We sell to integrators who build material-flow systems for factories, and they keep asking for a low jacking AGV to put into their own lines. It drives under a loaded table, lifts it off the floor and carries it to the next station. The load is 1000 kg, with its centre up to 150 mm off the middle. The tables stand on four corner legs, 1450 mm clear both ways. They can be lifted by two cross rails 1200 mm apart, with undersides 340 mm above the floor. Leave at least 75 mm beside each leg, keep the vehicle under 1600 mm long, and get the table's feet 15 mm clear. The vehicle must be able to turn a corner while the table keeps its heading.

Loaded, it should do 1.4 m/s and stop within 2 m, because people walk there (ISO 3691-4). Lifting may take 8 s and a quarter turn of the table 5 s. A raised load must stay up without power. Floors are dry indoor concrete, with joints and sills up to 4 mm that it must cross even from a standstill. It runs on 48 V for an 8-hour shift, and can charge itself at a dock between jobs. Keep it under 450 kg for the goods lifts.

We expect to sell 200 a year. Aim for about €14,000 to build, with no more than €20,000 in tooling. The integrators do their own service, so one fitter has to be able to change the battery or a drive wheel on site without taking the lifting gear apart.

# The design

**What the tables and the load ask for**

1. *Envelope.* The lowered deck is 304 mm high, 36 under the rails. A 60 mm stroke takes it to 364, so the table rises 24. The vehicle measures 1276 mm over its edge clamps and 1452 long, which leaves (1450 − 1276) / 2 = 87 beside each leg. Its corners sweep a radius of 917. The legs' inner corners stand at 725 × √2 = 1025, so it can turn under a raised table.

2. *Loads.* Payload, deck and carrier come to about 1100 kg, or 10.8 kN on the lift. A load 150 off centre adds a moment of 9.81 kN × 0.15 m = 1470 N m.

**Keeping the driven wheels on the floor**

3. *Two driven wheels at mid-length, four casters.* The vehicle then spins on the spot. Six wheels on a rigid frame would leave a driven wheel hanging over a dip. Springs lose too: at a friction of 0.39, a stop with the full load (decision 6) needs 1240 / 0.39 = 3.2 kN on the driven wheels. Springs set to that would carry 324 of the empty vehicle's 378 kg and leave the casters almost nothing. I use two rockers and a front cross beam, so the frame rests on three pivots. Each rocker's pivot lies 215 from its wheel and 320 from its caster, so the wheel takes 320 / 535 = 60% of the rocker's load.

4. *Arms and pivots.* The arms are 25 mm S355 plate, because a sill pushes the beam sideways, and the drive wheels, 60 outboard of the rockers, twist those. All three pivots share one set of pieces: welded boss, PTFE-lined bushes, 30 mm hardened pin and two dowelled blocks. Polyurethane buffers meet the arms at about 1.5°, and steel heels stop them at 3°.

5. *Drive.* Rolling resistance at 2% is 0.02 × 1378 × 9.81 = 270 N. Each gearmotor gives 45 N m on a 100 mm radius, so the pair gives 900 N. At 150 rpm the speed is 1.57 m/s.

6. *Stopping is set by grip.* At 0.9 m/s² the wheels need 1378 × 0.9 = 1240 N. The distance is 1.57² / 1.8 + 1.57 × 0.15 = 1.61 m. I estimate 1590 N on the lighter wheel at worst, so it needs a friction of 620 / 1590 = 0.39. Each 100 mm more height of the load's centre takes 900 × 100 / 695 × 0.6 / 2 = 39 N off that wheel; the brief gives no height, so the integrators must be asked.

**Lifting in 304 mm of height**

7. *Four screws.* One central column loses: over a guide 42 mm long, 1470 N m makes a couple of 35 kN. Four Tr32 × 6 screws on a 399 mm square share the moment. The worst one carries 5.3 kN; over 5.8 turns of bronze nut, at 273 mm² each, that is 3.4 MPa. The lead angle is atan(6 / 91) = 3.8°, so the screws hold without power at any friction above 0.064, and the motor's spring brake backs them up.

8. *One motor.* Four motors would cost more and could fall out of step. A 148-tooth centre gear links the four screw gears to one pinion. At 2.4 N m × 30 the screws could give 75 kN without losses; at 35% for the screws, less the gears' losses, 22 kN remains. Two guide posts take the side loads and carry the hard stops.

9. *Lift base.* It is 20 mm aluminium, about 13 kg, where steel would weigh 38.

**Turning the table and carrying its rails**

10. *Slewing ring.* A four-point ring takes the tilting moment directly under the deck, and nothing electric turns with it. The motor gives 225 N m. For a 1000 kg table 1.5 m square (375 kg m²) that is 0.6 rad/s² before friction, so a quarter turn at up to 45°/s takes under 4 s.

11. *Deck.* It is 1070 × 1300, to reach rails 1200 apart. A 3 mm skin, twelve 30 × 20 tubes and a 4 mm spider make a shallow sandwich only 27 deep. I estimate a sag of 3.1 mm and 180 MPa on two rails; with the load 150 off centre, one rail takes a quarter more, which gives 3.9 and 225. Every lift loads the welds anew, so their fatigue is to be worked out before release, for the number of lifts expected in service. Lowered, the spider clears the cover by 5.5.

**Frame, shell and what 200 a year allows**

12. *Frame.* It is mostly 4 mm S355 plate, laser-cut, tabbed and welded, with main webs 240 high and windows for cables. It needs no tooling beyond jigs. Pivot pads are drilled and reamed after welding, so heat can't move the pivots.

13. *Shell.* Injection moulds for caps 1250 wide would break the tooling limit. The caps are vacuum-formed ABS over aluminium tools, with 3° of draft. The side panels are folded 1.2 mm steel.

14. *Seeing people.* A groove round the front cap has its floor 4 behind the scanner's axis, so the beam sweeps 180° at 128 above the floor. Safety edges lead both caps by 26.

**Power and wiring**

15. A 48 V, 36 Ah pack gives 1.73 kWh, or 216 W on average over 8 hours without charging. A safety controller reads the stop buttons, edges, scanner and wheel speeds, and alone releases the travel brakes. The harness is tied to two trays, a bridge and the webs, and passes trimmed windows, with free loops at the rockers and the carrier.

**How the pieces are made**

- Frame plates, arms, lift base, motor plate, carrier and deck plates: laser-cut. Functional seats are machined, those on the weldments after welding.
- Lift screws and nuts, guide posts and bushes, pivot pins, bosses, housings: turned. Pivot pins and guide posts are induction-hardened and ground.
- Gears: 42CrMo4, hobbed and hardened.
- Brackets, trays, wheel guards, panels: laser-cut and bent.
- Pivot blocks: milled from plate. Deck ribs: sawn tube. Gear guard and light diffuser: laser-cut acrylic.
- Charge block: milled acetal. Thermal pads: die-cut silicone.
- Bought: gearmotors, wheels, casters, slewing ring, bearings, battery, drives, controllers, scanner, buttons and safety edges.

**Order of assembly**

1. Weld the frame, machine the pads, coat, press in the dowels.
2. Build rockers and beam complete with wheels; lower them in and bolt them down.
3. Build the lift on a bench. Bring the nuts to one height by re-meshing their gears, 6 / 40 = 0.15 mm a tooth. Bolt it in.
4. Fit guards, trays, electrics, battery and harness.
5. Fit front panel, caps, edges and side panels, then the cover halves and the deck.

**Service**

- Battery: take off the cover's rear half, the rear cap, the four middle posts with the charge block, and the strap; the 19 kg pack is lifted over the bumper rail, 30 high, and comes out astern.
- Drive wheel: with the vehicle on stands and a side panel off, the wheel must slide 32 to leave its hub and has 45. It then drops through the floor.

**Check against the brief**

| Target | Verdict |
|---|---|
| 1000 kg, 150 off centre | Lift force met, 22 kN against 10.8; strength of deck, lift, frame and arms to be tested |
| 75 beside each leg | Met, 87 |
| Under 1600 long | Met, 1452 |
| Under rails at 340 | Met, 304 |
| Feet 15 clear | 20 by calculation, 24 less about 4 of deck sag with the load off centre; the give of lift, frame and tyres must fit into the 5 to spare, which is to be worked out and tested |
| Table keeps its heading | Met in layout, the deck turns endlessly; matching it to the steering is to be tested |
| 1.4 m/s | Met, 1.57 |
| Stop within 2 m | 1.61 m by calculation; to be tested |
| ISO 3691-4 | Missed with this scanner; the rest to be assessed |
| Lift in 8 s | Met, 60 mm at 10 mm/s takes 6 s |
| Quarter turn in 5 s | Under 4 s by calculation; to be tested |
| Stays up unpowered | Met, by self-locking screws and a motor brake: even without friction the load would put only 10.8 × 6 / (2π × 30) = 0.34 N m on the brake, which holds 3.2 |
| 4 mm sills from standstill | Missed with the load 150 ahead: about 6.3 kN on the front casters needs 0.43 × 6.3 = 2.7 kN, a friction of 0.62 on the driven wheels' 4.3, and the motors peak at 2 × 130 / 0.1 = 2600 N. Larger front casters or rocker pivots nearer the wheels must mend this, unless the integrators, whose answer isn't in yet, accept routes that cross sills about 10° off square, where one front caster meets the sill 440 × tan 10° = 78 before the other. That halves the force, but the driven wheel on that side gives 72% of it and needs a friction of 0.45. With the load 120 ahead and 90 to one side it is 0.72 × 0.43 × 5.9 / 2 = 0.91 kN on a wheel that carries 1.74, or 0.52, which is to be tested. Otherwise to be tested; I expect 5 to be the limit at a creep with the load centred, and less with it ahead |
| 48 V | Met |
| 8-hour shift | To be tested; depends on duty and charging. Rolling loaded at 1.4 m/s takes 270 × 1.4 = 378 W before losses, against 216 on average, so driving time and dock stops must be worked out from the buyer's duty, still to be asked for |
| Charges itself at a dock | Met in layout, with two contacts at the rear; docking to be tested |
| Under 450 kg | Met on an estimate of 378 kg, though over my own budget of 330 |
| Service by one fitter | Met in layout; to be timed |
| 200 a year, €14,000, €20,000 tooling | Not costed, which must be done before release with the safety scanners included; served by laser-cut plate, formed caps and one lift motor |

Weak spots, accepted except where something must change:

- The stop depends on a dry floor.
- Lift and turning pinion have no skirt, so the deck may move only under a table or while a button is held in service mode. Under a table it can still crush a hand, so the scanners asked for below must also stop lift and turn when someone comes within reach. Their fields must leave out the table's own legs, which cross them as the deck turns, and still catch a person there; that is to be tested.
- The scanner looks only ahead, so the vehicle goes astern only to dock, at 0.07 m/s. From there it stops in 13 mm; from 0.1 it would take 21, and the safety edge yields only 16 after it switches. The scanner isn't safety-rated, and a turning table's legs pass beside and behind at 1.025 × 0.785 = 0.8 m/s, so two safety scanners at opposite corners must replace it and watch all round; their room and cost are to be worked out.
- With the load more than about 275 astern, the frame tips onto its buffers.
- The I/O board's fixings stand 2 below the floor plate and leave only 24 of ground clearance.

The model that follows still has the single scanner. I won't release it without the two new ones and their hold on the deck.

design.py (build123d, millimetres) builds the pieces and their assembly, and ends with product, the parts list, where each made piece names the folder of its shop programs. Its other words: bodies: what moves as one, the first standing still; joins: how the copies of a body hold; joints: a tree, each at 0 in the pose drawn; stops: copies that meet at the end of a range; couples: gears, screws, belts and cables; rolls: how it runs on the floor; cables: drawn only; order: each copy with the way it comes from, and how far; show: about six seconds of the product at work; along: threaded on before the wire is fixed; carries: the load of its use; yearly: how many are made in a year; spec: the ratings, loads, sizes and flows of such a product; drives: what moves each axis; tools: tool points with their payload. Part 1 of 5:

FILE: design.py
"""Low-profile jacking warehouse AGV, 1000 kg: two driven wheels on rockers, four casters, a four-screw lift and a turning deck.
The front faces -y and the left side +x."""
import math
from functools import cache

from build123d import *


# Shell
WIDTH, LENGTH, CORNER = 1250, 1400, 100
SKIRT, SHOULDER, ROOF = 60, 246, 270  # lower edge, start of the 45 degree shoulder, top
SEAM, SEAM_GAP = 595, 1  # where the end caps meet the side panels
CAP_WALL, CAP_BLEND, CAP_EDGE = 4, 8, 6
CAP_DRAFT = 3
SHEET, SHEET_BEND = 1.2, 2  # covers: thickness and inside radius
EDGE_BREAK = 0.3  # on the cut edges of sheet that a hand meets
BRACKET, BRACKET_BEND = 3, 3  # brackets: thickness and inside radius
SIDE_FLANGE = 565  # inner edge of the side panel's top flange
SIDE_SCREW_Y, SIDE_SCREW_Z = 505, (76, 200)
COVER_W, COVER_L, COVER_CORNER = 1180, 1330, 60
COVER_T, COVER_OPEN = 1.5, (630, 670)  # the cover's gauge, and its opening for the carrier
COVER_SCREW_X, COVER_SCREW_Y = 578, (250, 525)  # outside the sweep of the deck's spider
EDGE_T, EDGE_Z = 30, (34, 59)  # safety edge; it leads the caps by 26, and every control by more than its stroke of 20
RAIL_W, RAIL_L, RAIL_CORNER, RAIL_TOP = 1214, 1392, 90, 59.5  # its rail
EDGE_LEAD_X, EDGE_LEAD_Z = 340, 46  # hole for its lead
END_CLAMP_T, END_CLAMP_W, END_CLAMP_FOOT, END_CLAMP_RISE, END_CLAMP_LIP = 2, 20, 50, 12, 14  # a clamp squeezes each of its blind ends by 1.2
END_CLAMP_SCREWS = (25, 41)  # from the side web's end

# Front
GROOVE_Z, GROOVE_H, GROOVE_LIP, GROOVE_ROOT = 128, 26, 7, 5  # scanner groove; it runs out in the corners
GROOVE_DEEP = 34  # its floor lies behind the scanner's axis, so that the beam sweeps a full 180 degrees
SCAN_WINDOW = (76, 38)
PANEL_W, PANEL_LOW, PANEL_BACK = 756, 153, 38  # window of the black panel, which lies sunk behind it
PANEL_LAP, PANEL_WING, PANEL_WING_Z, PANEL_TOP, PANEL_LIP = 8, 456, (158, 222), 260.5, 14  # the panel behind the cap
PANEL_SCREW_X, PANEL_SCREW_Z = 438, 175
PANEL_STUD_Z, PANEL_STUD_L = (PANEL_SCREW_Z, 205), 18  # the panel hangs on two studs in each front post
CONTROL_Z = 193
PANEL_T, CONTROL_HOLE, CONTROL_NOTCH = 2, 22.3, (3.2, 13)  # cut-out to IEC 60947-5-1
CONTROL_X = [-330 + 46 * k for k in range(6)]  # halt, key, start, reset, raise, lower
MAIN_SWITCH_X, FRONT_STOP_X = 192, 310
LIGHT_L, LIGHT_W, LIGHT_T, LIGHT_SLOT, LIGHT_Z = 390, 10, 3, 6, 246
LIGHT_BOARD, LIGHT_BOARD_Z = (400, 32), 235
LIGHT_POST_X, LIGHT_POST_Z, LIGHT_POST_L = (-180, -60, 60, 180), 225, 20
SCANNER_Y, SCANNER_Z, SCANNER_BOX, SCANNER_HEAD = -670, 68, (50, 50, 40), (48, 37)

# Rear
DISPLAY_X, DISPLAY_Z, DISPLAY = 288, 189, (96, 54)
RECESS_X, RECESS_Z, RECESS, RECESS_CORNER = -242, 202, (372, 60), 9
RECESS_DEEP, TUB_WALL, TUB_LAP, TUB_FLANGE = 34, 3, 1, (404, 81)  # the recess is a tub behind the cap's window
REAR_STOP_X = -380
NOTCH_W, NOTCH_TOP = 152, 125
DIMPLE_X, DIMPLE_Z, DIMPLE_D, DIMPLE_DEEP = (-405, -152, 152, 405), 102, 16, 8
CHARGE_BLOCK, CHARGE_Z, CHARGE_POCKET = (210, 68, 35), 94, (144, 56, 22)
CHARGE_POST_X, CONTACT_X, CONTACT_D, CONTACT_H, CONTACT_L = 92, 35, 30, 6, 26
POST_W, POST_T, POST_FOOT, POST_STUD, STANDOFF_L = 40, 6, 44, (26, 10), 35  # posts that carry the caps

# Deck
DECK_W, DECK_L, DECK_CORNER, DECK_TOP = 1070, 1300, 50, 304
DECK_HOLE, HAND_HOLE, HAND_HOLE_Y, DECK_SCREW_HOLE = 220, 65, 480, 22
DECK_T, RIB_W, RIB_H, RIB_WALL, RIM_T = 3, 30, 20, 1.5, 3
DECK_HUB_R, DECK_HUB_BORE, RING_PLAY, SLEEVE_WALL = 240, 400, 0.2, 2.5
CORNER_AT = (DECK_W / 2 - DECK_CORNER, DECK_L / 2 - DECK_CORNER)
RIB_ANGLES = {"Short rib": 20, "Long rib": math.degrees(math.atan2(CORNER_AT[1], CORNER_AT[0])), "End rib": 78}  # to a side, a corner and an end
SPIDER_ARMS = {"Short rib": (480, 70), "Long rib": (620, 110), "End rib": (580, 100)}  # reach and root width of the arm under each rib
SPIDER_BORE, SPIDER_R, SPIDER_TIP, WELD_SLOT, WELD_SLOTS = 468, 290, 42, (30, 8), 4

# Frame
PLATE, THICK, HEAVY = 4, 12, 20  # plate gauges
FLOOR = 30  # top of the base plate
BASE_W, BASE_CORNER = WIDTH - 2 * SHEET, 2
WEB_X, CROSS_Y, NOSE_Y = 322, 372, -588  # middles of the webs
WEB_LAP, OUTRIGGER_TOP, SIDE_WEB_TOP, ROCKER_NOTCH = 100, 150, 120, ((395, 465), 90)
TAB, PLAY = 40, 0.2  # tab and slot joints
LONG_TABS, CROSS_TABS, NOSE_TABS = (-540, -180, 180, 540), (-540, -130, 130, 540), (-115, 115)
WINDOW_Z, WINDOW_R = (72, 195), 20
END_WINDOW, END_WINDOW_Y = 160, (-480, 480)  # widths and middles of the windows in the long webs
MID_WINDOW, MID_WINDOW_Y = 196, (-247, -22, 247)
CROSS_WINDOW, CROSS_WINDOW_X, CROSS_WINDOW_Z = 260, 155, (76, 228)
TRIM_WALL, TRIM_LIP = 1.5, 4.5  # edge trim and grommets
BEARER_Y, BEARER_T, BEARER_TOP, BEARER_DIP = 274, 6, 92, 76  # cross bars along the lift base's ends; they dip under the lift's pinion
SERVICE_HOLE = 50  # under each lift screw, for the socket of its lock nut
LEAD_HOLE = (282, 230, 50)  # y, z and diameter of the way for the lift motor's cables
TRAY_L, TRAY_W, TRAY_Z, TRAY_SCREW_Y, TRAY_SCREW_Z = 460, 72, 200, (-200, 0, 200), 229
WHEEL_WELL = ((458, 580), (-103, 103))  # wide enough to draw a wheel off its hub
GEARBOX_WELL, SERVO_WELL, CASTER_WELL = ((338, 490), (-70, 70)), ((354, 446), (-306, -190)), 184
FLOOR_WINDOW = ((-100, 100), (105, 215))  # lightening holes, shut by the lift base
SLING_HOLE = (410, 90, 25)  # y, z and diameter of the holes for lifting and towing shackles, behind the side panels
GUARD_X, GUARD_W, GUARD_SPAN, GUARD_TOP, GUARD_KNEE, GUARD_SCREW = 506, 80, 216, 216, 50, (28, 123)

# Running gear
WHEEL_D, WHEEL_W, TYRE_T, TRACK = 200, 70, 15, 1000
WHEEL_FACE_X, WHEEL_WEB, WHEEL_PILOT, WHEEL_BOLTS = 485, 12, 40, 70
ROCKER_X, PIVOT_Y, PIVOT_Z, ROCK = 440, 215, 102, 3
REAR_CASTER_Y, BEAM_Y, FRONT_CASTER_X = 535, -480, 220
CASTER_H, CASTER_PLATE, CASTER_BOLTS, CASTER_TOP_T = 150, (125, 100), (105, 80), 6
CASTER_D, CASTER_TREAD, CASTER_TRAIL, CASTER_RACE = 100, 38, 28, 98
BELLY, BELLY_L, BUFFER_AT, BUFFER_D, BUFFER_H = 45, 122, 100, 40, 12  # the arm's flat under the pivot meets a buffer at 1.5 degrees
HEEL_L, PAD_HALF, TONGUE = 65, 76, (44, 248)  # the arm's heel meets the pad at the end of its swing; the pad's tongues carry the buffers
BOSS_D, BOSS_L, BUSH_D, BUSH_L, BUSH_FLANGE, BUSH_WALL = 50, 70, 34, 26, 42, 2
PIN_D, PIN_PLAY, PIN_HEAD, PIN_HEAD_H = 30, 0.04, 38, 5
PIN_SEAT, PIN_SEAT_L = PIN_D + 0.04, 15  # under its head the pin is pressed into the outer block, so that it turns only in the bushes
PIN_RELIEF, PIN_NECK, PIN_WAIST = 2.5, PIN_D - 1, PIN_D - 0.8  # grinding reliefs: width, and diameters under the head and after the seat
BLOCK_L, BLOCK_T, BLOCK_FOOT, BLOCK_R, BLOCK_BOLTS = 116, 18, 19, 28, 88
PAD_TOP = FLOOR + THICK
BLOCK_GAP = BOSS_L + 2 * BUSH_WALL + 2 * PLAY
PIN_L = BLOCK_GAP + 2 * BLOCK_T
GEARBOX_FACE_X, GEARBOX_BOLT_Y, GEARBOX_BOLT_Z = 455, 45, (47, 93)
GEARBOX_PLATE_T, GEARBOX_PLATE_OVER, GEARBOX_DOWEL_Z = 11, 5, 70  # the plate runs past the gearbox, to carry the arm's outer weld
DOWEL_D, DOWEL_L, DOWEL_DRILL, DOWEL_DEPTH = 8, 20, 7.8, (10, 11)  # ISO 2338; a blind hole's reamed and drilled depth

# Right-angle servo gearmotors: side and depth of the gearbox, planetary stage (diameter, length), motor (frame, length), pilot, bolt square
TRAVEL_UNIT = dict(side=120, deep=110, stage=(96, 62), motor=(80, 172))
LIFT_UNIT = dict(side=90, deep=90, stage=(88, 68), motor=(80, 172), pilot=60, bolts=64)
TURN_UNIT = dict(side=80, deep=80, stage=(76, 58), motor=(60, 150), pilot=50, bolts=56)
TRAVEL_RATIO, LIFT_RATIO, TURN_RATIO = 20, 30, 30

# Lift
STROKE = 60
LIFT_MODULE, CENTRE_TEETH, GEAR_TEETH, GEAR_W, BACKLASH = 3, 148, 40, 20, 0.15
SCREW_R = LIFT_MODULE * (CENTRE_TEETH + GEAR_TEETH) / 2  # the screws and the motor stand on this circle
SCREW_XY = SCREW_R * math.cos(math.radians(45))
LIFT_BASE_W, LIFT_BASE_L, LIFT_BASE_TOP = 624, 530, FLOOR + HEAVY
LIFT_BOLT_X, LIFT_BOLT_Y = 298, (-248, -150, -60, 60, 150, 248)
LIFT_WINDOW_X, LIFT_WINDOW_L = (116, 232), 250
GEAR_Z, GEAR_HUB_D, GEAR_HUB_H = 95, 38, 8  # the hub is the shaft seal's track
JOURNAL, TAPER_D, TAPER_T, TAPER_Z = 25, 52, 16.25, (43, 87)  # 30205 bearings back to back
HOUSING_D, HOUSING_FLANGE, HOUSING_BOLTS, FLANGE_T = 66, 98, 82, 10
THREAD_D, LEAD, THREAD_ROOT, NUT_BORE, NUT_ROOT = 32, 6, 25, 26, 33  # Tr32x6 to ISO 2904
SCREW_Z, THREAD_Z, THREAD_PLAY = (33, 266), 147, 0.2
THREAD_CHAMFER = 3.7  # at both ends of screw and nut; it runs past the root, so that no turn ends in a feather edge
THREAD_RELIEF = THREAD_D - 2 * THREAD_CHAMFER
NUT_Z, NUT_THREAD_L, NUT_D, NUT_FLANGE, NUT_BOLTS, NUT_CLEAR = 160, 42, 48, 76, 62, 35
GUIDE_X, GUIDE_D, GUIDE_PLAY, GUIDE_FOOT, GUIDE_PILOT, GUIDE_FLATS = 267, 25, 0.08, 36, 28, 32
NIPPLE_Z = 207  # grease goes into the cup over each nut's thread and each bush's bore
GUIDE_TOP = NUT_Z + NUT_THREAD_L + STROKE
RACE_BORE, RACE_D, RACE_W, RACE_Z = 150, 190, 20, 92  # 61830 bearing of the centre gear
RACE_SEAT, DOWEL_SEAT = RACE_D - 0.04, 7.98  # press fits
HUB_BORE, HUB_PILOT, HUB_D, HUB_FLANGE, HUB_BOLTS, CLAMP_BOLTS = 122, 140, 160, 198, 180, 136
SPOKE_R, SPOKE_W, SPOKES = (112, 203), 22, 6
MOTOR_PLATE_Z, PILLAR_D, PILLAR_X, PILLAR_Y = 122, 20, 85, 55
SPIGOT_D, SPIGOT_L, SPIGOT_SEAT = 14, 3, 3.5  # on both ends of the pillars: they set the pinion's centre distance
CARRIER_Z, CARRIER_SIDE, CARRIER_BORE, CARRIER_LOBE = 230, 480, 344, 50
CARRIER_TOP = CARRIER_Z + THICK
FLAG_X, FLAG_Y, FLAG_L, FLAG_SCREW_X = -311, 100, 125, -225
OVERRUN, SENSOR_SET = 2, 4  # each limit sensor trips this far before its stop, and slides this far each way
LIFT_SENSOR_Z = (CARRIER_Z - FLAG_L + OVERRUN, CARRIER_Z - FLAG_L + STROKE - OVERRUN)
STOP_D, STOP_T = 33, 5  # the upper stops, on the guide posts
FOOT_L, FOOT_W, FOOT_STUD_X = 260, 36, 118  # bar under the lift motor's rear pillars
BRIDGE_X, BRIDGE_Y, BRIDGE_W, BRIDGE_TOP = (-285, -245, -50), -76, 48, 150  # carries the cameras' leads over the centre gear
PANE_D, PANE_T, PANE_BOLTS, PANE_LUG = 350, 6, 320, 14  # clear guard over the centre gear
CAMERA_Z, CAMERA_FLANGE, CAMERA_BOLTS, CAMERA_SPAN = 172, 64, 54, 94

# Deck turn
TURN_MODULE, RING_TEETH, PINION_TEETH, RING_TEETH_Z = 4, 120, 18, 252
PINION_R = TURN_MODULE * (RING_TEETH + PINION_TEETH) / 2
RING_BORE, RING_RACE, RING_D, RING_H, RING_STEP = 352, 405, 460, 36, 6
INNER_BOLTS, OUTER_BOLTS = 378, 434
RING_SEAT, RING_SEAT_D = CARRIER_TOP - 1, RING_RACE + 1  # faced into the carrier
RING_DOWEL_L, DOWEL_SLOT, DOWEL_SLOT_DEEP = 24, (10, 8.05), 8  # the ring's second dowel finds its own distance in a blind radial slot
RING_TOP, RACE_MID = RING_SEAT + RING_STEP + RING_H, RING_SEAT + (RING_STEP + RING_H) / 2
PINION_BORE, PINION_HUB_H, PINION_SINK = 20, 11, 7
HOME_ANGLE = 250  # the home sensor looks up at a hole in the outer ring

# Electrics: length, width, height, sockets in each row; then x, y and angle on the base plate
BOXES = {
    "drive": ((128, 94, 44, (5, 4)), [(538, -195, 0), (-538, -195, 180), (538, -305, 0), (-538, -305, 180)]),
    "controller": ((180, 120, 48, (9,)), [(-470, -450, 0)]),
    "safety": ((170, 90, 60, (9, 6, 1)), [(432, -440, 0)]),
    "switch": ((100, 60, 28, (5,)), [(-558, -585, 90)]),
    "converter": ((120, 70, 40, (5,)), [(572, -465, 90)]),
    "fuses": ((160, 56, 42, (9, 3)), [(282, 495, 90)]),
    "gyro": ((44, 40, 20, (1,)), [(385, -560, 0)]),
    "contactor": ((60, 56, 66, (3, 1)), [(270, 645, 0), (-270, 645, 0)]),
    "precharge": ((70, 44, 32, (2,)), [(565, 500, 90)]),
    "diodes": ((70, 44, 32, (3,)), [(490, 655, 0)]),
    "chopper": ((160, 70, 44, (1, 1)), [(-572, 490, 90)]),
}
EAR, EAR_T, PAD_T, PLUG, PLUG_H, PLUG_ROWS = 12, 3, 1, 14, 12, 22  # mounting ears, thermal pads, plugs
BATTERY, BATTERY_Y, STRAP_W, STRAP_FOOT = (420, 220, 180), 495, 70, 30
STRAP_GAP = 1  # the strap's feet stand clear of the base plate, so that its nuts draw it onto the pack
SPEAKER_AT, SPEAKER_W, SPEAKER_BOLTS = (520, -590), 78, 63
IO_AT, IO_BOARD, IO_BOLTS, BOARD_T, IO_LIFT = (-425, -568), (140, 84), (130, 74), 1.6, 10
IO_SOCKETS = [(16 * (k - 3), y) for y in (31, -31) for k in range(7)]
LIGHT_SOCKET = (-120, -3)
ANTENNA_X, ANTENNA_Z = 490, 220

# Metric screws: clearance hole and pitch; head diameter and height of ISO 4762 and ISO 7380
CLEAR = {3: 3.4, 4: 4.5, 5: 5.5, 6: 6.6, 8: 9, 10: 11}
PITCH = {3: 0.5, 4: 0.7, 5: 0.8, 6: 1, 8: 1.25, 10: 1.5}
CAP_HEAD = {3: (5.5, 3), 4: (7, 4), 5: (8.5, 5), 6: (10, 6), 8: (13, 8), 10: (16, 10)}
BUTTON_HEAD = {4: (7.6, 2.2), 5: (9.5, 2.75), 6: (10.5, 3.3), 8: (14, 4.4), 10: (17.5, 5.5)}
SUNK_HEAD = 17.9  # ISO 10642 M8
KEYS = {25: (8, 7, 4, 3.3), 20: (6, 6, 3.5, 2.8)}  # DIN 6885 by shaft: width, height, depth in shaft and hub
KEY_L, LEAD_IN, SENSOR_HOLE, WASHER_T = 20, 0.6, 12.5, 1.6
STUD_D, STUD_HOLE, WELD_NUT_HOLE = 6, 7, 10.5  # clinch studs and the holes over them; hole of an M8 weld nut to DIN 929

SIDES = (1, -1)
ON = (Align.CENTER, Align.CENTER, Align.MIN)
UNDER = (Align.CENTER, Align.CENTER, Align.MAX)
CUT = Mode.SUBTRACT


def tan(degrees):
    return math.tan(math.radians(degrees))


def polar(r, degrees):
    return r * math.cos(math.radians(degrees)), r * math.sin(math.radians(degrees))


def ring_of(diameter, count, start=0):
    return [polar(diameter / 2, start + 360 * k / count) for k in range(count)]


def square_of(w, h=None, at=(0, 0)):
    return [(at[0] + a * w / 2, at[1] + b * (h or w) / 2) for a in SIDES for b in SIDES]


def span_box(x, y, radius=0):
    """A rectangle from x[0] to x[1] and from y[0] to y[1]."""
    with BuildSketch() as box:
        with Locations((sum(x) / 2, sum(y) / 2)):
            Rectangle(abs(x[1] - x[0]), abs(y[1] - y[0]))
        if radius:
            fillet(box.vertices(), radius)
    return box.sketch


def strip(points, t, r):
    """The section of a bent sheet: one face runs through the points, the metal lies to their left, r is the inside radius."""
    face = [Vector(*p) for p in points]
    ways = [(b - a).normalized() for a, b in zip(face, face[1:])]
    lefts = [Vector(-w.Y, w.X) for w in ways]
    other = [p + (a + b) * (t / (1 + a.dot(b))) for p, a, b in zip(face, lefts[:1] + lefts, lefts + lefts[-1:])]
    with BuildSketch() as section:
        Polygon(*[(p.X, p.Y) for p in other[::-1] + face], align=None)
        for k in range(1, len(face) - 1):
            outside, inside = (face[k], other[k]) if ways[k - 1].cross(ways[k]).Z > 0 else (other[k], face[k])
            fillet(section.vertices().sort_by_distance(outside)[0], r + t)
            fillet(section.vertices().sort_by_distance(inside)[0], r)
    return Plane.XZ * section.sketch


def hat(span, high, foot):
    return [(-span / 2 - foot, 0), (-span / 2, 0), (-span / 2, high), (span / 2, high), (span / 2, 0), (span / 2 + foot, 0)]


def lathe_outline(outside, inside=(), bevel=LEAD_IN, thread_ends=()):
    """Half section (r, z), anticlockwise, from steps (diameter, z0, z1) listed upward; each outside corner gets a lead-in.
    thread_ends: the corners (diameter, z) where a trapezoidal thread runs out."""
    rise = [(d / 2, z) for d, *ends in outside for z in ends]
    fall = [(d / 2, z) for d, *ends in inside or [(0, rise[0][1], rise[-1][1])] for z in ends][::-1]
    corners, points = [Vector(*p) for p in rise + fall], []
    for a, p, b in zip(corners[-1:] + corners, corners, corners[1:] + corners[:1]):
        size = THREAD_CHAMFER if (2 * p.X, p.Y) in thread_ends else min(bevel, 0.45 * (p - a).length, 0.45 * (b - p).length)
        broken = p.X > 0 and (p - a).cross(b - p).Z > 0
        points += [p + (q - p).normalized() * size for q in (a, b)] if broken else [p]
    return [(p.X, p.Y) for p, after in zip(points, points[1:] + points[:1]) if p != after]


def half_section(points):
    with BuildSketch(Plane.XZ) as section:
        Polygon(*points, align=None)
    return section.sketch


def gear_outline(module, teeth, over=0):
    """Involute teeth of 20 degrees, the first on +x; over: how far they run on past a turned blank."""
    pitch_r = module * teeth / 2
    base, tip, root, blend = pitch_r * math.cos(math.radians(20)), pitch_r + module + over, pitch_r - 1.25 * module, (0.4 if teeth < 25 else 0.3) * module

    def half(r):  # half a tooth's angle at radius r
        involute = lambda a: math.tan(a) - a
        return math.degrees((math.pi * module - 2 * BACKLASH) / (4 * pitch_r) + involute(math.radians(20)) - involute(math.acos(min(base / r, 1))))

    low = root + blend
    flank = [(r, half(r)) for r in (low + (tip - low) * k / 5 for k in range(6))]
    foot = half(low) + math.degrees(blend / root)
    edges = []
    for k in range(teeth):
        at = lambda r, a: polar(r, a + 360 * k / teeth)
        for s in SIDES:
            edges.append(Edge.make_spline([Vector(*at(r, s * a)) for r, a in flank]))
            edges.append(Edge.make_three_point_arc(at(low, s * half(low)), at(root + 0.35 * blend, s * (half(low) + 0.35 * (foot - half(low)))), at(root, s * foot)))
        edges.append(Edge.make_three_point_arc(at(tip, -half(tip)), at(tip, 0), at(tip, half(tip))))
        edges.append(Edge.make_three_point_arc(at(root, foot), at(root, 180 / teeth), at(root, 360 / teeth - foot)))
    return Face(Wire(edges))


def thread_turn(floor, mouth, width):
    """One right-hand turn of a 30 degree groove from radius floor, where it is width wide, to radius mouth; it starts on +x at z = 0."""
    flare = abs(mouth - floor) * tan(15)
    section = half_section([(floor, -width / 2), (mouth, -width / 2 - flare), (mouth, width / 2 + flare), (floor, width / 2)])
    with BuildPart() as turn:
        sweep(section, Edge.make_helix(LEAD, LEAD, floor), is_frenet=True)
    return turn.part


def drill(points, d, top, depth=None):
    """Holes downward from z = top in the piece being built."""
    with Locations(*[(x, y, top) for x, y in points]):
        Cylinder(d / 2, depth or 400, align=UNDER, mode=CUT)


def lead_in(points, d, z, way=1):
    """Chamfers the mouths of bores in a face at z that looks up (1) or down (-1)."""
    with Locations(*[facing((x, y, z - way * LEAD_IN), (0, 0, way)) for x, y in points]):
        Cone(d / 2, d / 2 + LEAD_IN, LEAD_IN, align=ON, mode=CUT)


def cut_edges(faces, t):
    """The edges that run along these cut faces of a sheet t thick."""
    return [edge for face in faces for edge in face.edges() if abs(edge.length - t) > 0.01]


def facing(point, direction):
    return Location(Plane(origin=point, z_dir=direction))


# ---------------------------------------------------------------- shell
FRONT, CAP_INSIDE = -LENGTH / 2, LENGTH / 2 - CAP_WALL


def cap_body(inset=0, low=SKIRT, back=0):
    """The solid form of an end cap, facing -y. inset: the wall's thickness, for its inside."""
    side, nose = WIDTH / 2 - inset, FRONT + inset
    taper = lambda y: side + (y + SEAM) * tan(CAP_DRAFT)
    with BuildPart() as body:
        with BuildSketch(Plane.XY.offset(low)) as plan:
            Polygon((-taper(back - SEAM), back - SEAM), (-taper(nose), nose), (taper(nose), nose), (taper(back - SEAM), back - SEAM), align=None)
            fillet(plan.vertices().group_by(Axis.Y)[0], CORNER - inset)
        extrude(amount=SHOULDER - inset * tan(22.5) + 30 - low)
        chamfer(body.edges().group_by(Axis.Z)[-1].sort_by(Axis.Y)[:-1], 30)
        split(bisect_by=Plane((0, -SEAM, ROOF - inset), z_dir=(0, -tan(CAP_DRAFT), 1)), keep=Keep.BOTTOM)
        fillet([e for e in body.edges() if e.bounding_box().min.Z > SHOULDER - 5 and e.bounding_box().size.Z < 8 and e.center().Y < back - SEAM - 1], CAP_BLEND - inset)
    return body.part


def front_body(inset=0, low=SKIRT, back=0):
    half, flare = GROOVE_H / 2 + inset, 40 * tan(CAP_DRAFT)
    with BuildPart() as body:
        add(cap_body(inset, low, back))
        with BuildSketch(Plane.YZ) as groove:
            with Locations((FRONT + GROOVE_DEEP + inset, GROOVE_Z)):
                Polygon((0, -half), (0, half), (-40, half + flare), (-40, -half - flare), align=None)
            fillet(groove.vertices().group_by(Axis.X)[-1], GROOVE_ROOT + inset)
        extrude(amount=WIDTH / 2, both=True, mode=CUT)
        fillet(body.edges(Select.NEW), GROOVE_LIP - inset)
    return body.part


def rear_body(inset=0, low=SKIRT, back=0):
    """Built facing -y like the front cap, so its x is the robot's -x."""
    with BuildPart() as body:
        add(cap_body(inset, low, back))
        with Locations(*[facing((x, FRONT + DIMPLE_DEEP + inset, DIMPLE_Z), (0, -1, 0)) for x in DIMPLE_X]):
            Cone(DIMPLE_D / 2 + inset * tan(40), DIMPLE_D / 2 + inset * tan(40) + 10 * tan(10), 10, align=ON, mode=CUT)
        face = body.faces().filter_by(Plane.XZ).sort_by(Axis.Y)[0]
        fillet([e for w in face.inner_wires() for e in w.edges()], CAP_EDGE - inset)
        if inset:
            floors = [f for f in body.faces().filter_by(Plane.XZ) if FRONT + inset + 1 < f.center().Y < -SEAM - 1]
            fillet([e for f in floors for e in f.edges()], inset)
    return body.part


# Openings as seen from outside the cap: x, z, width, height, corner radius
FRONT_WINDOWS = [(0, PANEL_LOW + 70, PANEL_W, 140, 5), (0, GROOVE_Z, *SCAN_WINDOW, 5)]
REAR_WINDOWS = [(0, NOTCH_TOP - 40, NOTCH_W, 80, 8), (-DISPLAY_X, DISPLAY_Z, DISPLAY[0] + 1, DISPLAY[1] + 1, 5), (-RECESS_X, RECESS_Z, *RECESS, RECESS_CORNER)]
FRONT_DEPTHS = (PANEL_BACK, GROOVE_DEEP + CAP_WALL + 2)  # how far back the front windows are cut


def make_front_cap():
    with BuildPart() as cap:
        add(front_body())
        add(front_body(CAP_WALL, SKIRT - 5, 5), mode=CUT)
        for (x, z, w, h, r), depth in zip(FRONT_WINDOWS, FRONT_DEPTHS):
            with BuildSketch(Plane.XZ.offset(LENGTH / 2 - depth)):
                with Locations((x, z)):
                    RectangleRounded(w, h, r)
            extrude(amount=depth + 1, mode=CUT)
        with BuildSketch(Plane.XZ.offset(CAP_INSIDE - 1)):
            with Locations(*[(s * PANEL_SCREW_X, PANEL_SCREW_Z) for s in SIDES]):
                Circle(CLEAR[6] / 2)
        extrude(amount=CAP_WALL + 2, mode=CUT)
    return cap.part


def make_rear_cap():
    with BuildPart() as cap:
        add(rear_body())
        add(rear_body(CAP_WALL, SKIRT - 5, 5), mode=CUT)
        with BuildSketch(Plane.XZ.offset(LENGTH / 2 - 20)):
            for x, z, w, h, r in REAR_WINDOWS:
                with Locations((x, z)):
                    RectangleRounded(w, h, r)
            with Locations(*[(x, DIMPLE_Z) for x in DIMPLE_X]):
                Circle(CLEAR[6] / 2)
        extrude(amount=21, mode=CUT)
    return cap.part


SIDE_PROFILE = [(WIDTH / 2, SKIRT), (WIDTH / 2, SHOULDER), (WIDTH / 2 - ROOF + SHOULDER, ROOF), (SIDE_FLANGE, ROOF)]
CLINCH_HOLE = 6.4  # M5 clinch nut


def make_side_panel(deburred=True):
    with BuildPart() as panel:
        extrude(strip(SIDE_PROFILE, SHEET, SHEET_BEND), amount=SEAM - SEAM_GAP, both=True)
        if deburred:
            cut_faces = [*panel.faces().filter_by(Plane.XZ), panel.faces().sort_by(Axis.Z)[0], panel.faces().sort_by(Axis.X)[0]]
            chamfer(cut_edges(cut_faces, SHEET), EDGE_BREAK)
        with BuildSketch(Plane.YZ.offset(WIDTH / 2)):
            with Locations(*[(s * SIDE_SCREW_Y, z) for s in SIDES for z in SIDE_SCREW_Z]):
                Circle(CLEAR[8] / 2)
        extrude(amount=-SHEET, mode=CUT)
        drill([(COVER_SCREW_X, s * y) for s in SIDES for y in COVER_SCREW_Y], CLINCH_HOLE, ROOF)
    return panel.part


COVER_SCREWS = [(a * COVER_SCREW_X, b * y) for a in SIDES for b in SIDES for y in COVER_SCREW_Y]


def make_top_cover():
    """One half; each slides out from under the deck, which stays on."""
    with BuildPart() as cover:
        with BuildSketch():
            RectangleRounded(COVER_W, COVER_L, COVER_CORNER)
            RectangleRounded(*COVER_OPEN, 30, mode=CUT)
            add(span_box((-COVER_W, COVER_W), (-COVER_L, SEAM_GAP / 2)), mode=CUT)
        extrude(amount=COVER_T)
        chamfer(cover.edges().group_by(Axis.Z)[-1], EDGE_BREAK)
        drill(COVER_SCREWS, 6, COVER_T)
    return cover.part


PANEL_Y = STANDOFF_L - CAP_INSIDE  # its face: the standoffs reach from it to the cap
SILL_DEEP, CHEEK_KNEE = STANDOFF_L - 0.5, SHOULDER - 2.5  # sill and cheeks line the window and stay clear of the cap
SILL_HALF = PANEL_W / 2 - SHEET_BEND  # where the cheeks' bends begin
PANEL_PROFILE = [(SILL_DEEP, PANEL_LOW), (0, PANEL_LOW), (0, PANEL_TOP), (-PANEL_LIP, PANEL_TOP)]
CHEEK_PROFILE = [(SILL_HALF - 10, PANEL_LOW), (PANEL_W / 2, PANEL_LOW), (PANEL_W / 2, PANEL_TOP)]
CHEEK_BACK, CHEEK_SLOPE = SHEET_BEND + 1, PANEL_TOP - CHEEK_KNEE
PANEL_STUDS = [(s * PANEL_SCREW_X, z) for z in PANEL_STUD_Z for s in SIDES]
STANDOFF_D = 4.2  # M3 clinch standoff
KEYED_X = [CONTROL_X[k] for k in (0, 1, 3)] + [MAIN_SWITCH_X]


def panel_cheek():
    with BuildPart() as cheek:
        extrude(Pos(CHEEK_BACK, 0) * Rot(0, 0, 90) * strip(CHEEK_PROFILE[::-1], PANEL_T, SHEET_BEND), amount=SILL_DEEP - CHEEK_BACK, dir=(1, 0, 0))
        chamfer(cheek.edges().filter_by(Axis.Y).group_by(Axis.Z)[-1].sort_by(Axis.X)[-1], CHEEK_SLOPE)  # under the cap's shoulder
    return cheek.part


def make_front_panel(deburred=True):
    """Its face looks along +x, and its y is the robot's x."""
    with BuildPart() as panel:
        extrude(strip(PANEL_PROFILE, PANEL_T, SHEET_BEND), amount=PANEL_W / 2 + PANEL_LAP, both=True)
        with BuildSketch(Plane.YZ.offset(-PANEL_T)):  # the corners' reliefs
            add([span_box((s * (SILL_HALF - 1), s * PANEL_WING), (0, PANEL_WING_Z[0])) for s in SIDES])
        extrude(amount=STANDOFF_L + PANEL_T, mode=CUT)
        add([panel_cheek(), mirror(panel_cheek(), Plane.XZ, mode=Mode.PRIVATE)])
        with BuildSketch(Plane.YZ):
            add(span_box((-PANEL_WING, PANEL_WING), PANEL_WING_Z, 5))
        extrude(amount=-PANEL_T)
        with BuildSketch(Plane.YZ):
            with Locations(*[(x, CONTROL_Z) for x in (*CONTROL_X, MAIN_SWITCH_X, FRONT_STOP_X)]):
                Circle(CONTROL_HOLE / 2)
            with Locations(*[(x, CONTROL_Z) for x in KEYED_X]):
                Rectangle(*CONTROL_NOTCH, align=(Align.CENTER, Align.MIN))
            with Locations(*PANEL_STUDS):
                Circle(CLEAR[6] / 2)
            with Locations(*[(x, LIGHT_POST_Z) for x in LIGHT_POST_X]):
                Circle(STANDOFF_D / 2)
            with Locations((0, LIGHT_Z)):
                SlotOverall(LIGHT_L - 6, LIGHT_SLOT)
        extrude(amount=-PANEL_T, mode=CUT)
        if deburred:  # the rims of sill and cheeks
            rims = [f for f in panel.faces() if f.center().X > CHEEK_BACK + 1 and abs(f.edges().sort_by(SortBy.LENGTH)[0].length - PANEL_T) < 0.01 and abs(f.normal_at().Y) < 0.01]
            chamfer(cut_edges(rims, PANEL_T), EDGE_BREAK)
    return panel.part


def make_diffuser():
    with BuildPart() as diffuser:
        with BuildSketch():
            RectangleRounded(LIGHT_L, LIGHT_W, 2)
        extrude(amount=LIGHT_T)
    return diffuser.part


TUB_DEEP, TUB_STOP = RECESS_DEEP - CAP_WALL, (RECESS_X - REAR_STOP_X, 0)


def tub_body(wall=0):
    """The tub's hollow under a plate, which lies on the cap's inside at z = 0. wall: its thickness, for its outside."""
    grow = TUB_LAP + wall
    with BuildPart() as body:
        with BuildSketch():
            RectangleRounded(RECESS[0] + 2 * grow, RECESS[1] + 2 * grow, RECESS_CORNER + grow)
        extrude(amount=-TUB_DEEP - wall, taper=CAP_DRAFT)
        fillet(body.edges().group_by(Axis.Z)[0], TUB_WALL + wall)
        with BuildSketch(Plane.XY.offset(-wall)):
            Rectangle(*TUB_FLANGE)
        extrude(amount=TUB_WALL)
        fillet(body.faces().filter_by(Plane.XY).sort_by(Axis.Z)[1].inner_wires()[0].edges(), TUB_WALL + 1 - wall)
    return body.part


def make_rear_insert():
    with BuildPart() as insert:
        add(tub_body(TUB_WALL))
        add(tub_body(), mode=CUT)
        drill([TUB_STOP], CONTROL_HOLE, 0)
    return insert.part


def post_profile(hole_z):
    return [(-POST_FOOT, 0), (0, 0), (0, hole_z - FLOOR + 14)]


POST_FOOT_HOLES = [(-POST_STUD[0], s * POST_STUD[1]) for s in SIDES]


def shell_post(heights, hole):
    with BuildPart() as post:
        extrude(strip(post_profile(max(heights)), POST_T, POST_T), amount=POST_W / 2, both=True)
        fillet(post.edges().filter_by(Axis.X).group_by(Axis.Z)[-1], 6)
        drill(POST_FOOT_HOLES, STUD_HOLE, POST_T)
        with BuildSketch(Plane.YZ):
            with Locations(*[(0, z - FLOOR) for z in heights]):
                Circle(hole / 2)
        extrude(amount=-POST_T, mode=CUT)
    return post.part


def make_front_post():
    return shell_post(PANEL_STUD_Z, STUD_D)


def make_rear_post():
    return shell_post([DIMPLE_Z], 6)


CHARGE_BOLTS = [(s * CHARGE_POST_X, DIMPLE_Z - CHARGE_Z) for s in SIDES]
CONTACT_HOLES = [(s * CONTACT_X, 0) for s in SIDES]
CHARGE_SINK, CHARGE_LEAD, CONTACT_BORE = (13, 13), 3, 8.2


def make_charge_block():
    with BuildPart() as block:
        Box(*CHARGE_BLOCK, align=ON)
        with BuildSketch(Plane.XY.offset(CHARGE_BLOCK[2])):
            RectangleRounded(*CHARGE_POCKET[:2], 10)
        extrude(amount=-CHARGE_POCKET[2], mode=CUT)
        chamfer(block.faces().sort_by(Axis.Z)[-1].inner_wires()[0].edges(), CHARGE_LEAD)  # leads the charger's plug in
        drill(CONTACT_HOLES, CONTACT_BORE, CHARGE_BLOCK[2])
        drill(CHARGE_BOLTS, CLEAR[6], CHARGE_BLOCK[2])
        drill(CHARGE_BOLTS, CHARGE_SINK[0], CHARGE_BLOCK[2], CHARGE_SINK[1])
    return block.part


CONTACT_OUTLINE = lathe_outline([(8, -CONTACT_L, -9), (6.2, -9, -6), (8, -6, 0), (CONTACT_D, 0, CONTACT_H)])


def make_charge_contact():
    with BuildPart() as contact:
        revolve(half_section(CONTACT_OUTLINE), Axis.Z)
    return contact.part


# ---------------------------------------------------------------- frame
INNER_X = WEB_X - PLATE / 2
SIDE_WEB_X = BASE_W / 2 - PLATE
RAIL_PROFILE = [(RAIL_W / 2, SEAM), (RAIL_W / 2, RAIL_L / 2), (-RAIL_W / 2, RAIL_L / 2), (-RAIL_W / 2, SEAM)]
CASTER_AT = [(s * ROCKER_X, REAR_CASTER_Y) for s in SIDES] + [(s * FRONT_CASTER_X, BEAM_Y) for s in SIDES]
SCREW_AT = square_of(2 * SCREW_XY)
GUIDE_AT = [(s * GUIDE_X, 0) for s in SIDES]
LIFT_BOLTS = [(s * LIFT_BOLT_X, y) for s in SIDES for y in LIFT_BOLT_Y]
FOOT_AT = (0, SCREW_R + PILLAR_Y)
STRAP_PITCH = (BATTERY[0] + 2 * STRAP_FOOT - 22, STRAP_W - 28)
STRAP_STUDS = square_of(*STRAP_PITCH, (0, BATTERY_Y))
SCANNER_FOOT = [(-POST_STUD[0], s * 35) for s in SIDES]

# What stands on the base plate; brackets look outward along their +x
FRONT_POSTS = [Pos(s * PANEL_SCREW_X, PANEL_Y + PANEL_T, FLOOR) * Rot(0, 0, -90) for s in SIDES]
CHARGE_FACE = CAP_INSIDE - 1 - CHARGE_BLOCK[2]
REAR_POSTS = [Pos(x, y, FLOOR) * Rot(0, 0, 90) for x, y in [(x, CAP_INSIDE - DIMPLE_DEEP) for x in DIMPLE_X] + [(s * CHARGE_POST_X, CHARGE_FACE) for s in SIDES]]
SCANNER_POST = Pos(0, SCANNER_Y + SCANNER_BOX[1] / 2, FLOOR) * Rot(0, 0, -90)
ON_BASE = {name: [Pos(x, y, FLOOR) * Rot(0, 0, a) for x, y, a in places] for name, (size, places) in BOXES.items()}


def spots(places, points):
    return [tuple((place * Pos(*p)).position)[:2] for place in places for p in points]


def ears(name):
    return [(s * (BOXES[name][0][0] + EAR) / 2, 0) for s in SIDES]


# Clinch studs in the base plate: length, thickness of what they hold, places
STUDS = {
    "Lift": (35, HEAVY, LIFT_BOLTS + [(s * FOOT_STUD_X, FOOT_AT[1]) for s in SIDES]),
    "Post": (18, POST_T, spots(FRONT_POSTS + REAR_POSTS, POST_FOOT_HOLES)),
    "Bracket": (15, BRACKET, spots([SCANNER_POST], SCANNER_FOOT) + STRAP_STUDS),
}
GUARD_SCREWS = [p for s in SIDES for p in square_of(2 * GUARD_SCREW[0], 2 * GUARD_SCREW[1], (s * GUARD_X, 0))]
DRIVE_SCREWS = spots(ON_BASE["drive"], ears("drive"))
BOX_SCREWS = [p for name in BOXES if name != "drive" for p in spots(ON_BASE[name], ears(name))]
SPEAKER_SCREWS = square_of(SPEAKER_BOLTS, at=SPEAKER_AT)
IO_SCREWS = square_of(*IO_BOLTS, IO_AT)
STUD_AT = [place for length, grip, places in STUDS.values() for place in places]
BASE_TAPS = {4: GUARD_SCREWS + DRIVE_SCREWS + BOX_SCREWS + SPEAKER_SCREWS, 3: IO_SCREWS}


def make_base_plate():
    with BuildPart() as base:
        with BuildSketch():
            RectangleRounded(RAIL_W, RAIL_L, RAIL_CORNER)
            RectangleRounded(BASE_W, 2 * (SEAM - SEAM_GAP), BASE_CORNER)
            for s in SIDES:
                for across, along in (WHEEL_WELL, GEARBOX_WELL, SERVO_WELL):
                    add(span_box([s * x for x in across], along, WINDOW_R), mode=CUT)
                add(span_box(FLOOR_WINDOW[0], [s * y for y in FLOOR_WINDOW[1]], WINDOW_R), mode=CUT)
            with Locations(*CASTER_AT):
                Circle(CASTER_WELL / 2, mode=CUT)
            Circle(HUB_PILOT / 2, mode=CUT)  # the lower camera looks through here
            with Locations(*SCREW_AT):
                Circle(SERVICE_HOLE / 2, mode=CUT)
            with Locations(*[(s * WEB_X, y) for s in SIDES for y in LONG_TABS]):
                Rectangle(PLATE + PLAY, TAB + PLAY, mode=CUT)
            with Locations(*[(x, s * CROSS_Y) for s in SIDES for x in CROSS_TABS], *[(x, NOSE_Y) for x in NOSE_TABS]):
                Rectangle(TAB + PLAY, PLATE + PLAY, mode=CUT)
            with Locations(SPEAKER_AT):
                with Locations((0, 0), *ring_of(40, 8)):
                    Circle(5, mode=CUT)
        extrude(amount=PLATE)
        chamfer(base.edges().group_by(Axis.Z)[0], EDGE_BREAK)
        drill(STUD_AT, STUD_D, PLATE)
        for d, points in BASE_TAPS.items():
            drill(points, d, PLATE)
    return base.part


def tabs(places):
    with BuildSketch() as row:
        with Locations(*[(u, FLOOR) for u in places]):
            Rectangle(TAB, 2 * (PLATE - 0.5))
    return row.sketch


TRAY_TAPS = [(y, TRAY_SCREW_Z) for y in TRAY_SCREW_Y]
SENSOR_HOLES = [(FLAG_Y, z) for z in LIFT_SENSOR_Z]


def window(width, heights, at=0, grow=0):
    return span_box((at - width / 2 - grow, at + width / 2 + grow), (heights[0] - grow, heights[1] + grow), WINDOW_R + grow)


def make_long_web():
    """The webs are drawn flat, with their y as the height above the floor."""
    end = -NOSE_Y + PLATE / 2
    with BuildPart() as web:
        with BuildSketch():
            add(span_box((-end, end), (FLOOR, ROOF)))
            add(tabs(LONG_TABS))
            for s in SIDES:
                add(span_box([s * CROSS_Y + k * (PLATE + PLAY) / 2 for k in SIDES], (0, WEB_LAP + PLAY)), mode=CUT)
            for width, middles in ((END_WINDOW, END_WINDOW_Y), (MID_WINDOW, MID_WINDOW_Y)):
                add([window(width, WINDOW_Z, y) for y in middles], mode=CUT)
            with Locations(LEAD_HOLE[:2]):
                Circle(LEAD_HOLE[2] / 2, mode=CUT)
            with Locations(*SENSOR_HOLES):
                SlotCenterToCenter(2 * SENSOR_SET, SENSOR_HOLE, rotation=90, mode=CUT)
        extrude(amount=PLATE)
        drill(TRAY_TAPS, 4, PLATE)
    return web.part


def make_cross_web():
    inner, outer, end = INNER_X - PLAY / 2, INNER_X + PLATE + PLAY / 2, SIDE_WEB_X
    with BuildPart() as web:
        with BuildSketch():
            Polygon((0, FLOOR), (end, FLOOR), (end, SIDE_WEB_TOP), (outer, OUTRIGGER_TOP), (outer, WEB_LAP), (inner, WEB_LAP), (inner, ROOF), (0, ROOF), align=None)
            add(span_box(ROCKER_NOTCH[0], (ROCKER_NOTCH[1], ROOF), WINDOW_R), mode=CUT)
            add(window(CROSS_WINDOW, CROSS_WINDOW_Z, CROSS_WINDOW_X), mode=CUT)
            mirror(about=Plane.YZ)
            add(tabs(CROSS_TABS))
        extrude(amount=PLATE)
    return web.part


def make_nose_web():
    with BuildPart() as web:
        with BuildSketch():
            add(span_box((-INNER_X, INNER_X), (FLOOR, ROOF)))
            add(tabs(NOSE_TABS))
            for s in SIDES:
                add(window(CROSS_WINDOW, CROSS_WINDOW_Z, s * CROSS_WINDOW_X), mode=CUT)
        extrude(amount=PLATE)
    return web.part


def make_bearer():
    """With the base plate as its flange, it takes the lift's load to the long webs. Its ends clear their welds and trim."""
    half = [(INNER_X - 6, FLOOR), (INNER_X, FLOOR + 6), (INNER_X, WINDOW_Z[0] - 6), (INNER_X - 80, BEARER_TOP), (50, BEARER_TOP), (24, BEARER_DIP)]
    with BuildPart() as bearer:
        with BuildSketch():
            Polygon(*half, *[(-x, y) for x, y in half[::-1]], align=None)
        extrude(amount=BEARER_T / 2, both=True)
    return bearer.part


SIDE_HOLES = [(s * SIDE_SCREW_Y, z) for s in SIDES for z in SIDE_SCREW_Z]
SIDE_END, EDGE_MID = SEAM - SEAM_GAP, sum(EDGE_Z) / 2
SIDE_TAPS = [(s * (SIDE_END - back), EDGE_MID) for s in SIDES for back in END_CLAMP_SCREWS]


def make_side_web():
    with BuildPart() as web:
        with BuildSketch():
            add(span_box((-SIDE_END, SIDE_END), (FLOOR, SIDE_WEB_TOP)))
            for s in SIDES:  # ears for the side panel's upper screws
                add(span_box([s * SIDE_SCREW_Y + k * POST_W / 2 for k in SIDES], (FLOOR, SIDE_SCREW_Z[1] + 20), 10))
        extrude(amount=PLATE)
        drill(SIDE_HOLES, WELD_NUT_HOLE, PLATE)
        drill(SIDE_TAPS, 5, PLATE)
        drill([(s * SLING_HOLE[0], SLING_HOLE[1]) for s in SIDES], SLING_HOLE[2], PLATE)
    return web.part


# Holes of a pivot's pad, about the pivot: x along the pin
BLOCK_TAPS = square_of(BLOCK_GAP + BLOCK_T, BLOCK_BOLTS)
BLOCK_DOWELS = [(s * (BLOCK_GAP + BLOCK_T) / 2, 0) for s in SIDES]
BUFFER_TAPS = [(0, s * BUFFER_AT) for s in SIDES]


def pivot_pad(outline):
    with BuildPart() as pad:
        with BuildSketch():
            Polygon(*outline, *[(x, -y) for x, y in outline[::-1]], align=None)
            RectangleRounded(*TONGUE, 12)
        extrude(amount=THICK)
        drill(BLOCK_TAPS, 10, THICK)
        drill(BLOCK_DOWELS, DOWEL_SEAT, THICK)
        drill(BUFFER_TAPS, 8, THICK)
    return pad.part


def make_rocker_pad():
    inner, outer = INNER_X + PLATE - ROCKER_X, SIDE_WEB_X - ROCKER_X
    return pivot_pad([(inner, -PAD_HALF), (70, -PAD_HALF), (130, -40), (outer, -40)])


def make_beam_pad():
    reach = -CROSS_Y - PLATE / 2 - BEAM_Y
    return pivot_pad([(-reach, -PAD_HALF), (reach, -PAD_HALF)])


def make_bumper_rail():
    with BuildPart() as rail:
        extrude(strip(RAIL_PROFILE, BRACKET, RAIL_CORNER - BRACKET), amount=RAIL_TOP - FLOOR, dir=(0, 1, 0))
        drill([(EDGE_LEAD_X, EDGE_LEAD_Z - FLOOR)], 8, RAIL_L / 2 + 1, 2 * BRACKET)
    return rail.part


END_CLAMP_PROFILE = [(-END_CLAMP_FOOT, 0), (-END_CLAMP_RISE, 0), (0, END_CLAMP_RISE), (END_CLAMP_LIP, END_CLAMP_RISE)]


def make_edge_clamp():
    """Its foot is screwed to the side web, its lip presses the safety edge's end on the rail, and its ramp turns aside what brushes past."""
    with BuildPart() as clamp:
        extrude(strip(END_CLAMP_PROFILE, END_CLAMP_T, SHEET_BEND), amount=END_CLAMP_W / 2, both=True)
        ends = clamp.edges().filter_by(Axis.Z).group_by(Axis.X)
        fillet(ends[0] + ends[-1], 3)
        drill([(-back, 0) for back in END_CLAMP_SCREWS], CLEAR[5], END_CLAMP_T)
    return clamp.part


GUARD_HALF = [(GUARD_SPAN / 2 - GUARD_KNEE, GUARD_TOP - FLOOR), (GUARD_SPAN / 2, GUARD_TOP - FLOOR - GUARD_KNEE), (GUARD_SPAN / 2, 0), (GUARD_SCREW[1] + 9, 0)]

GUARD_PROFILE = [(-x, z) for x, z in GUARD_HALF[::-1]] + GUARD_HALF


def make_wheel_guard():
    with BuildPart() as guard:
        extrude(strip(GUARD_PROFILE, SHEET, SHEET_BEND), amount=GUARD_W / 2, both=True)
        drill(square_of(2 * GUARD_SCREW[1], 2 * GUARD_SCREW[0]), CLEAR[4], SHEET)
    return guard.part


TRAY_PROFILE = [(0, TRAY_SCREW_Z + 11), (0, TRAY_Z), (TRAY_W, TRAY_Z), (TRAY_W, TRAY_Z + 20)]


def make_cable_tray():
    with BuildPart() as tray:
        extrude(strip(TRAY_PROFILE, SHEET, SHEET_BEND), amount=TRAY_L / 2, both=True)
        with BuildSketch(Plane.YZ):
            with Locations(*TRAY_TAPS):
                Circle(CLEAR[4] / 2)
        extrude(amount=SHEET, mode=CUT)
        with BuildSketch(Plane.XY.offset(TRAY_Z)):  # slots for cable ties
            with Locations((TRAY_W / 2, 0)):
                with GridLocations(TRAY_W / 2, 100, 2, 5):
                    SlotOverall(12, 4, rotation=90)
        extrude(amount=SHEET, mode=CUT)
    return tray.part


STRAP_PROFILE = hat(BATTERY[0] + 2, BATTERY[2] - BRACKET - STRAP_GAP, STRAP_FOOT - 1)


def make_battery_strap():
    with BuildPart() as strap:
        extrude(strip(STRAP_PROFILE, BRACKET, BRACKET_BEND), amount=STRAP_W / 2, both=True)
        drill(square_of(*STRAP_PITCH), STUD_HOLE, BRACKET)
    return strap.part


SCANNER_PROFILE = [(-POST_FOOT, 0), (0, 0), (0, PANEL_LOW - FLOOR)]
SCANNER_BOLTS = [(s * 18, SCANNER_BOX[2] / 2) for s in SIDES]


def make_scanner_bracket():
    with BuildPart() as bracket:
        extrude(strip(SCANNER_PROFILE, BRACKET, BRACKET_BEND), amount=60, both=True)
        drill(SCANNER_FOOT, STUD_HOLE, BRACKET)
        with BuildSketch(Plane.YZ):
            with Locations((0, SCANNER_Z - FLOOR)):
                with Locations(*SCANNER_BOLTS):
                    SlotOverall(8, CLEAR[4], rotation=90)  # for levelling the beam
                with Locations((0, SCANNER_BOX[2] / 2)):
                    Circle(7)  # way for the lead
        extrude(amount=-BRACKET, mode=CUT)
    return bracket.part


# ---------------------------------------------------------------- rockers and cross beam
GEARBOX_TOP = WHEEL_D / 2 + TRAVEL_UNIT["side"] / 2
ARM_OVER_GEARBOX, ARM_OVER_CASTER = GEARBOX_TOP + GEARBOX_PLATE_T - PIVOT_Z, CASTER_H + THICK - PIVOT_Z
ARM_T, ARM_BACK, ARM_TIP = 25, 36, 20  # thickness, height beside the pivot and depth at the ends
NECK_DEPTH, TAIL_DEPTH = 72, 52  # the arms are deepest where the plates' welds end, since the wheels twist them there
HEEL = (PIVOT_Z - PAD_TOP) / math.cos(math.radians(ROCK)) - HEEL_L * tan(ROCK)
BELLY_HALF = [(HEEL_L, -HEEL), (HEEL_L + 10, -BELLY, 8), (BELLY_L, -BELLY)]
ROCKER_HOLES, BEAM_HOLES = [(-76, 2, 48), (74, -2, 42)], [(s * 76, 0, 46) for s in SIDES]  # lightening holes: place and diameter


def mirrored(half):
    return [(-x, *rest) for x, *rest in half[::-1]]


def arm(outline, holes):
    """Drawn flat about its pivot; a corner's third number is its radius."""
    with BuildPart() as plate:
        with BuildSketch() as side:
            Polygon(*[corner[:2] for corner in outline], align=None)
            for x, y, radius in (corner for corner in outline if len(corner) == 3):
                fillet(side.vertices().sort_by_distance((x, y))[0], radius)
            Circle(BOSS_D / 2 + HEAVY)
            fillet([v for v in side.vertices() if v.Y > 0 and abs(v.center().length - BOSS_D / 2 - HEAVY) < 0.01], 12)
            Circle((BOSS_D + PLAY) / 2, mode=CUT)
            for x, y, d in holes:
                with Locations((x, y)):
                    Circle(d / 2, mode=CUT)
        extrude(amount=ARM_T / 2, both=True)
    return plate.part


def make_rocker_arm():
    wheel, caster = -PIVOT_Y, REAR_CASTER_Y - PIVOT_Y
    tail = [(BELLY_L, -12, 20), (caster - 115, ARM_OVER_CASTER - 28, 60), (caster - 80, ARM_OVER_CASTER, 40), (caster + 30, ARM_OVER_CASTER),
            (caster + 30, ARM_OVER_CASTER + ARM_TIP), (caster - 65, ARM_OVER_CASTER + TAIL_DEPTH, 60), (70, ARM_BACK, 80)]
    neck = [(-30, ARM_BACK, 40), (wheel + 80, ARM_OVER_GEARBOX + NECK_DEPTH, 40), (wheel - 40, ARM_OVER_GEARBOX + ARM_TIP), (wheel - 40, ARM_OVER_GEARBOX), (wheel + 87, ARM_OVER_GEARBOX, 20)]
    return arm(mirrored(BELLY_HALF) + BELLY_HALF + tail + neck, ROCKER_HOLES)


def make_beam_arm():
    half = [*BELLY_HALF, (BELLY_L, ARM_OVER_CASTER, 25), (FRONT_CASTER_X + 30, ARM_OVER_CASTER), (FRONT_CASTER_X + 30, ARM_OVER_CASTER + ARM_TIP),
            (FRONT_CASTER_X - 80, ARM_OVER_CASTER + NECK_DEPTH, 40), (30, ARM_BACK, 40)]
    return arm(half + mirrored(half), BEAM_HOLES)


GEARBOX_HOLES = [(-z, s * GEARBOX_BOLT_Y) for z in GEARBOX_BOLT_Z for s in SIDES]
GEARBOX_DOWELS = [(-GEARBOX_DOWEL_Z, s * GEARBOX_BOLT_Y) for s in SIDES]


def make_gearbox_plate():
    """Faced and dowelled after welding, true to the boss: it sets the wheel's camber and toe."""
    with BuildPart() as plate:
        with BuildSketch():
            add(span_box((-TRAVEL_UNIT["deep"], GEARBOX_PLATE_OVER), [s * (TRAVEL_UNIT["side"] / 2 + 3) for s in SIDES], 6))
        extrude(amount=GEARBOX_PLATE_T)
        drill(GEARBOX_HOLES, CLEAR[8], GEARBOX_PLATE_T)
        drill(GEARBOX_DOWELS, DOWEL_SEAT, GEARBOX_PLATE_T)
    return plate.part


def make_caster_plate():
    with BuildPart() as plate:
        with BuildSketch():
            RectangleRounded(CASTER_PLATE[0] + 4, CASTER_PLATE[1] + 4, 12)
        extrude(amount=THICK)
        drill(square_of(*CASTER_BOLTS), 8, THICK)
    return plate.part


BOSS_OUTLINE = lathe_outline([(BOSS_D, -BOSS_L / 2, BOSS_L / 2)], [(BUSH_D, -BOSS_L / 2, BOSS_L / 2)], 1)


def make_pivot_boss():
    with BuildPart() as boss:
        revolve(half_section(BOSS_OUTLINE), Axis.Z)
    return boss.part


BLOCK_SOLE = PAD_TOP - PIVOT_Z


def make_pivot_block():
    with BuildPart() as block:
        with BuildSketch() as side:
            add(span_box((-BLOCK_L / 2, BLOCK_L / 2), (BLOCK_SOLE, BLOCK_SOLE + BLOCK_FOOT)))
            add(span_box((-BLOCK_R, BLOCK_R), (BLOCK_SOLE, 0)))
            Circle(BLOCK_R)
            fillet([v for v in side.vertices() if abs(v.Y - BLOCK_SOLE - BLOCK_FOOT) < 0.1 and abs(v.X) < BLOCK_R + 1], 5)
            Circle(PIN_D / 2, mode=CUT)
        extrude(amount=BLOCK_T / 2, both=True)
        chamfer([e for e in block.edges().filter_by(GeomType.CIRCLE) if e.is_closed], LEAD_IN)
        with BuildSketch(Plane.XZ):
            with GridLocations(BLOCK_BOLTS, 0, 2, 1):
                Circle(CLEAR[10] / 2)
        extrude(amount=-BLOCK_SOLE, mode=CUT)
        with Locations(facing((0, BLOCK_SOLE, 0), (0, -1, 0))):
            for d, depth in zip((DOWEL_D, DOWEL_DRILL), DOWEL_DEPTH):
                Cylinder(d / 2, depth, align=UNDER, mode=CUT)
    return block.part


END_TAP, END_MOUTH, CENTRE_HOLE = (24, 30), 11, 5  # depth of thread and of hole in the ends of pins and posts, and centres
PIN_OUTLINE = lathe_outline([(PIN_D - PIN_PLAY, -PIN_L, -PIN_SEAT_L - PIN_RELIEF), (PIN_WAIST, -PIN_SEAT_L - PIN_RELIEF, -PIN_SEAT_L), (PIN_SEAT, -PIN_SEAT_L, -PIN_RELIEF),
                             (PIN_NECK, -PIN_RELIEF, 0), (PIN_HEAD, 0, PIN_HEAD_H)], bevel=1)


def end_tap(at, way):
    """An M10 hole with its drill's point, from the face at z = at; way: 1 upward, -1 downward."""
    return half_section([(0, at), (END_MOUTH / 2, at), (5, at + way * (END_MOUTH / 2 - 5) / tan(30)), (5, at + way * END_TAP[0]), (4.25, at + way * END_TAP[0]), (4.25, at + way * END_TAP[1]), (0, at + way * (END_TAP[1] + 4.25 / tan(59)))])


def make_pivot_pin():
    with BuildPart() as pin:
        revolve(half_section(PIN_OUTLINE), Axis.Z)
        revolve(end_tap(-PIN_L, 1), Axis.Z, mode=CUT)
    return pin.part


# ---------------------------------------------------------------- lift; turned pieces keep the height above the floor as their z
HOUSING_HOLES = ring_of(HOUSING_BOLTS, 4, 45)
HOUSING_SCREWS = [(x + u, y + v) for x, y in SCREW_AT for u, v in HOUSING_HOLES]
HUB_SCREWS = ring_of(HUB_BOLTS, 8, 22.5)
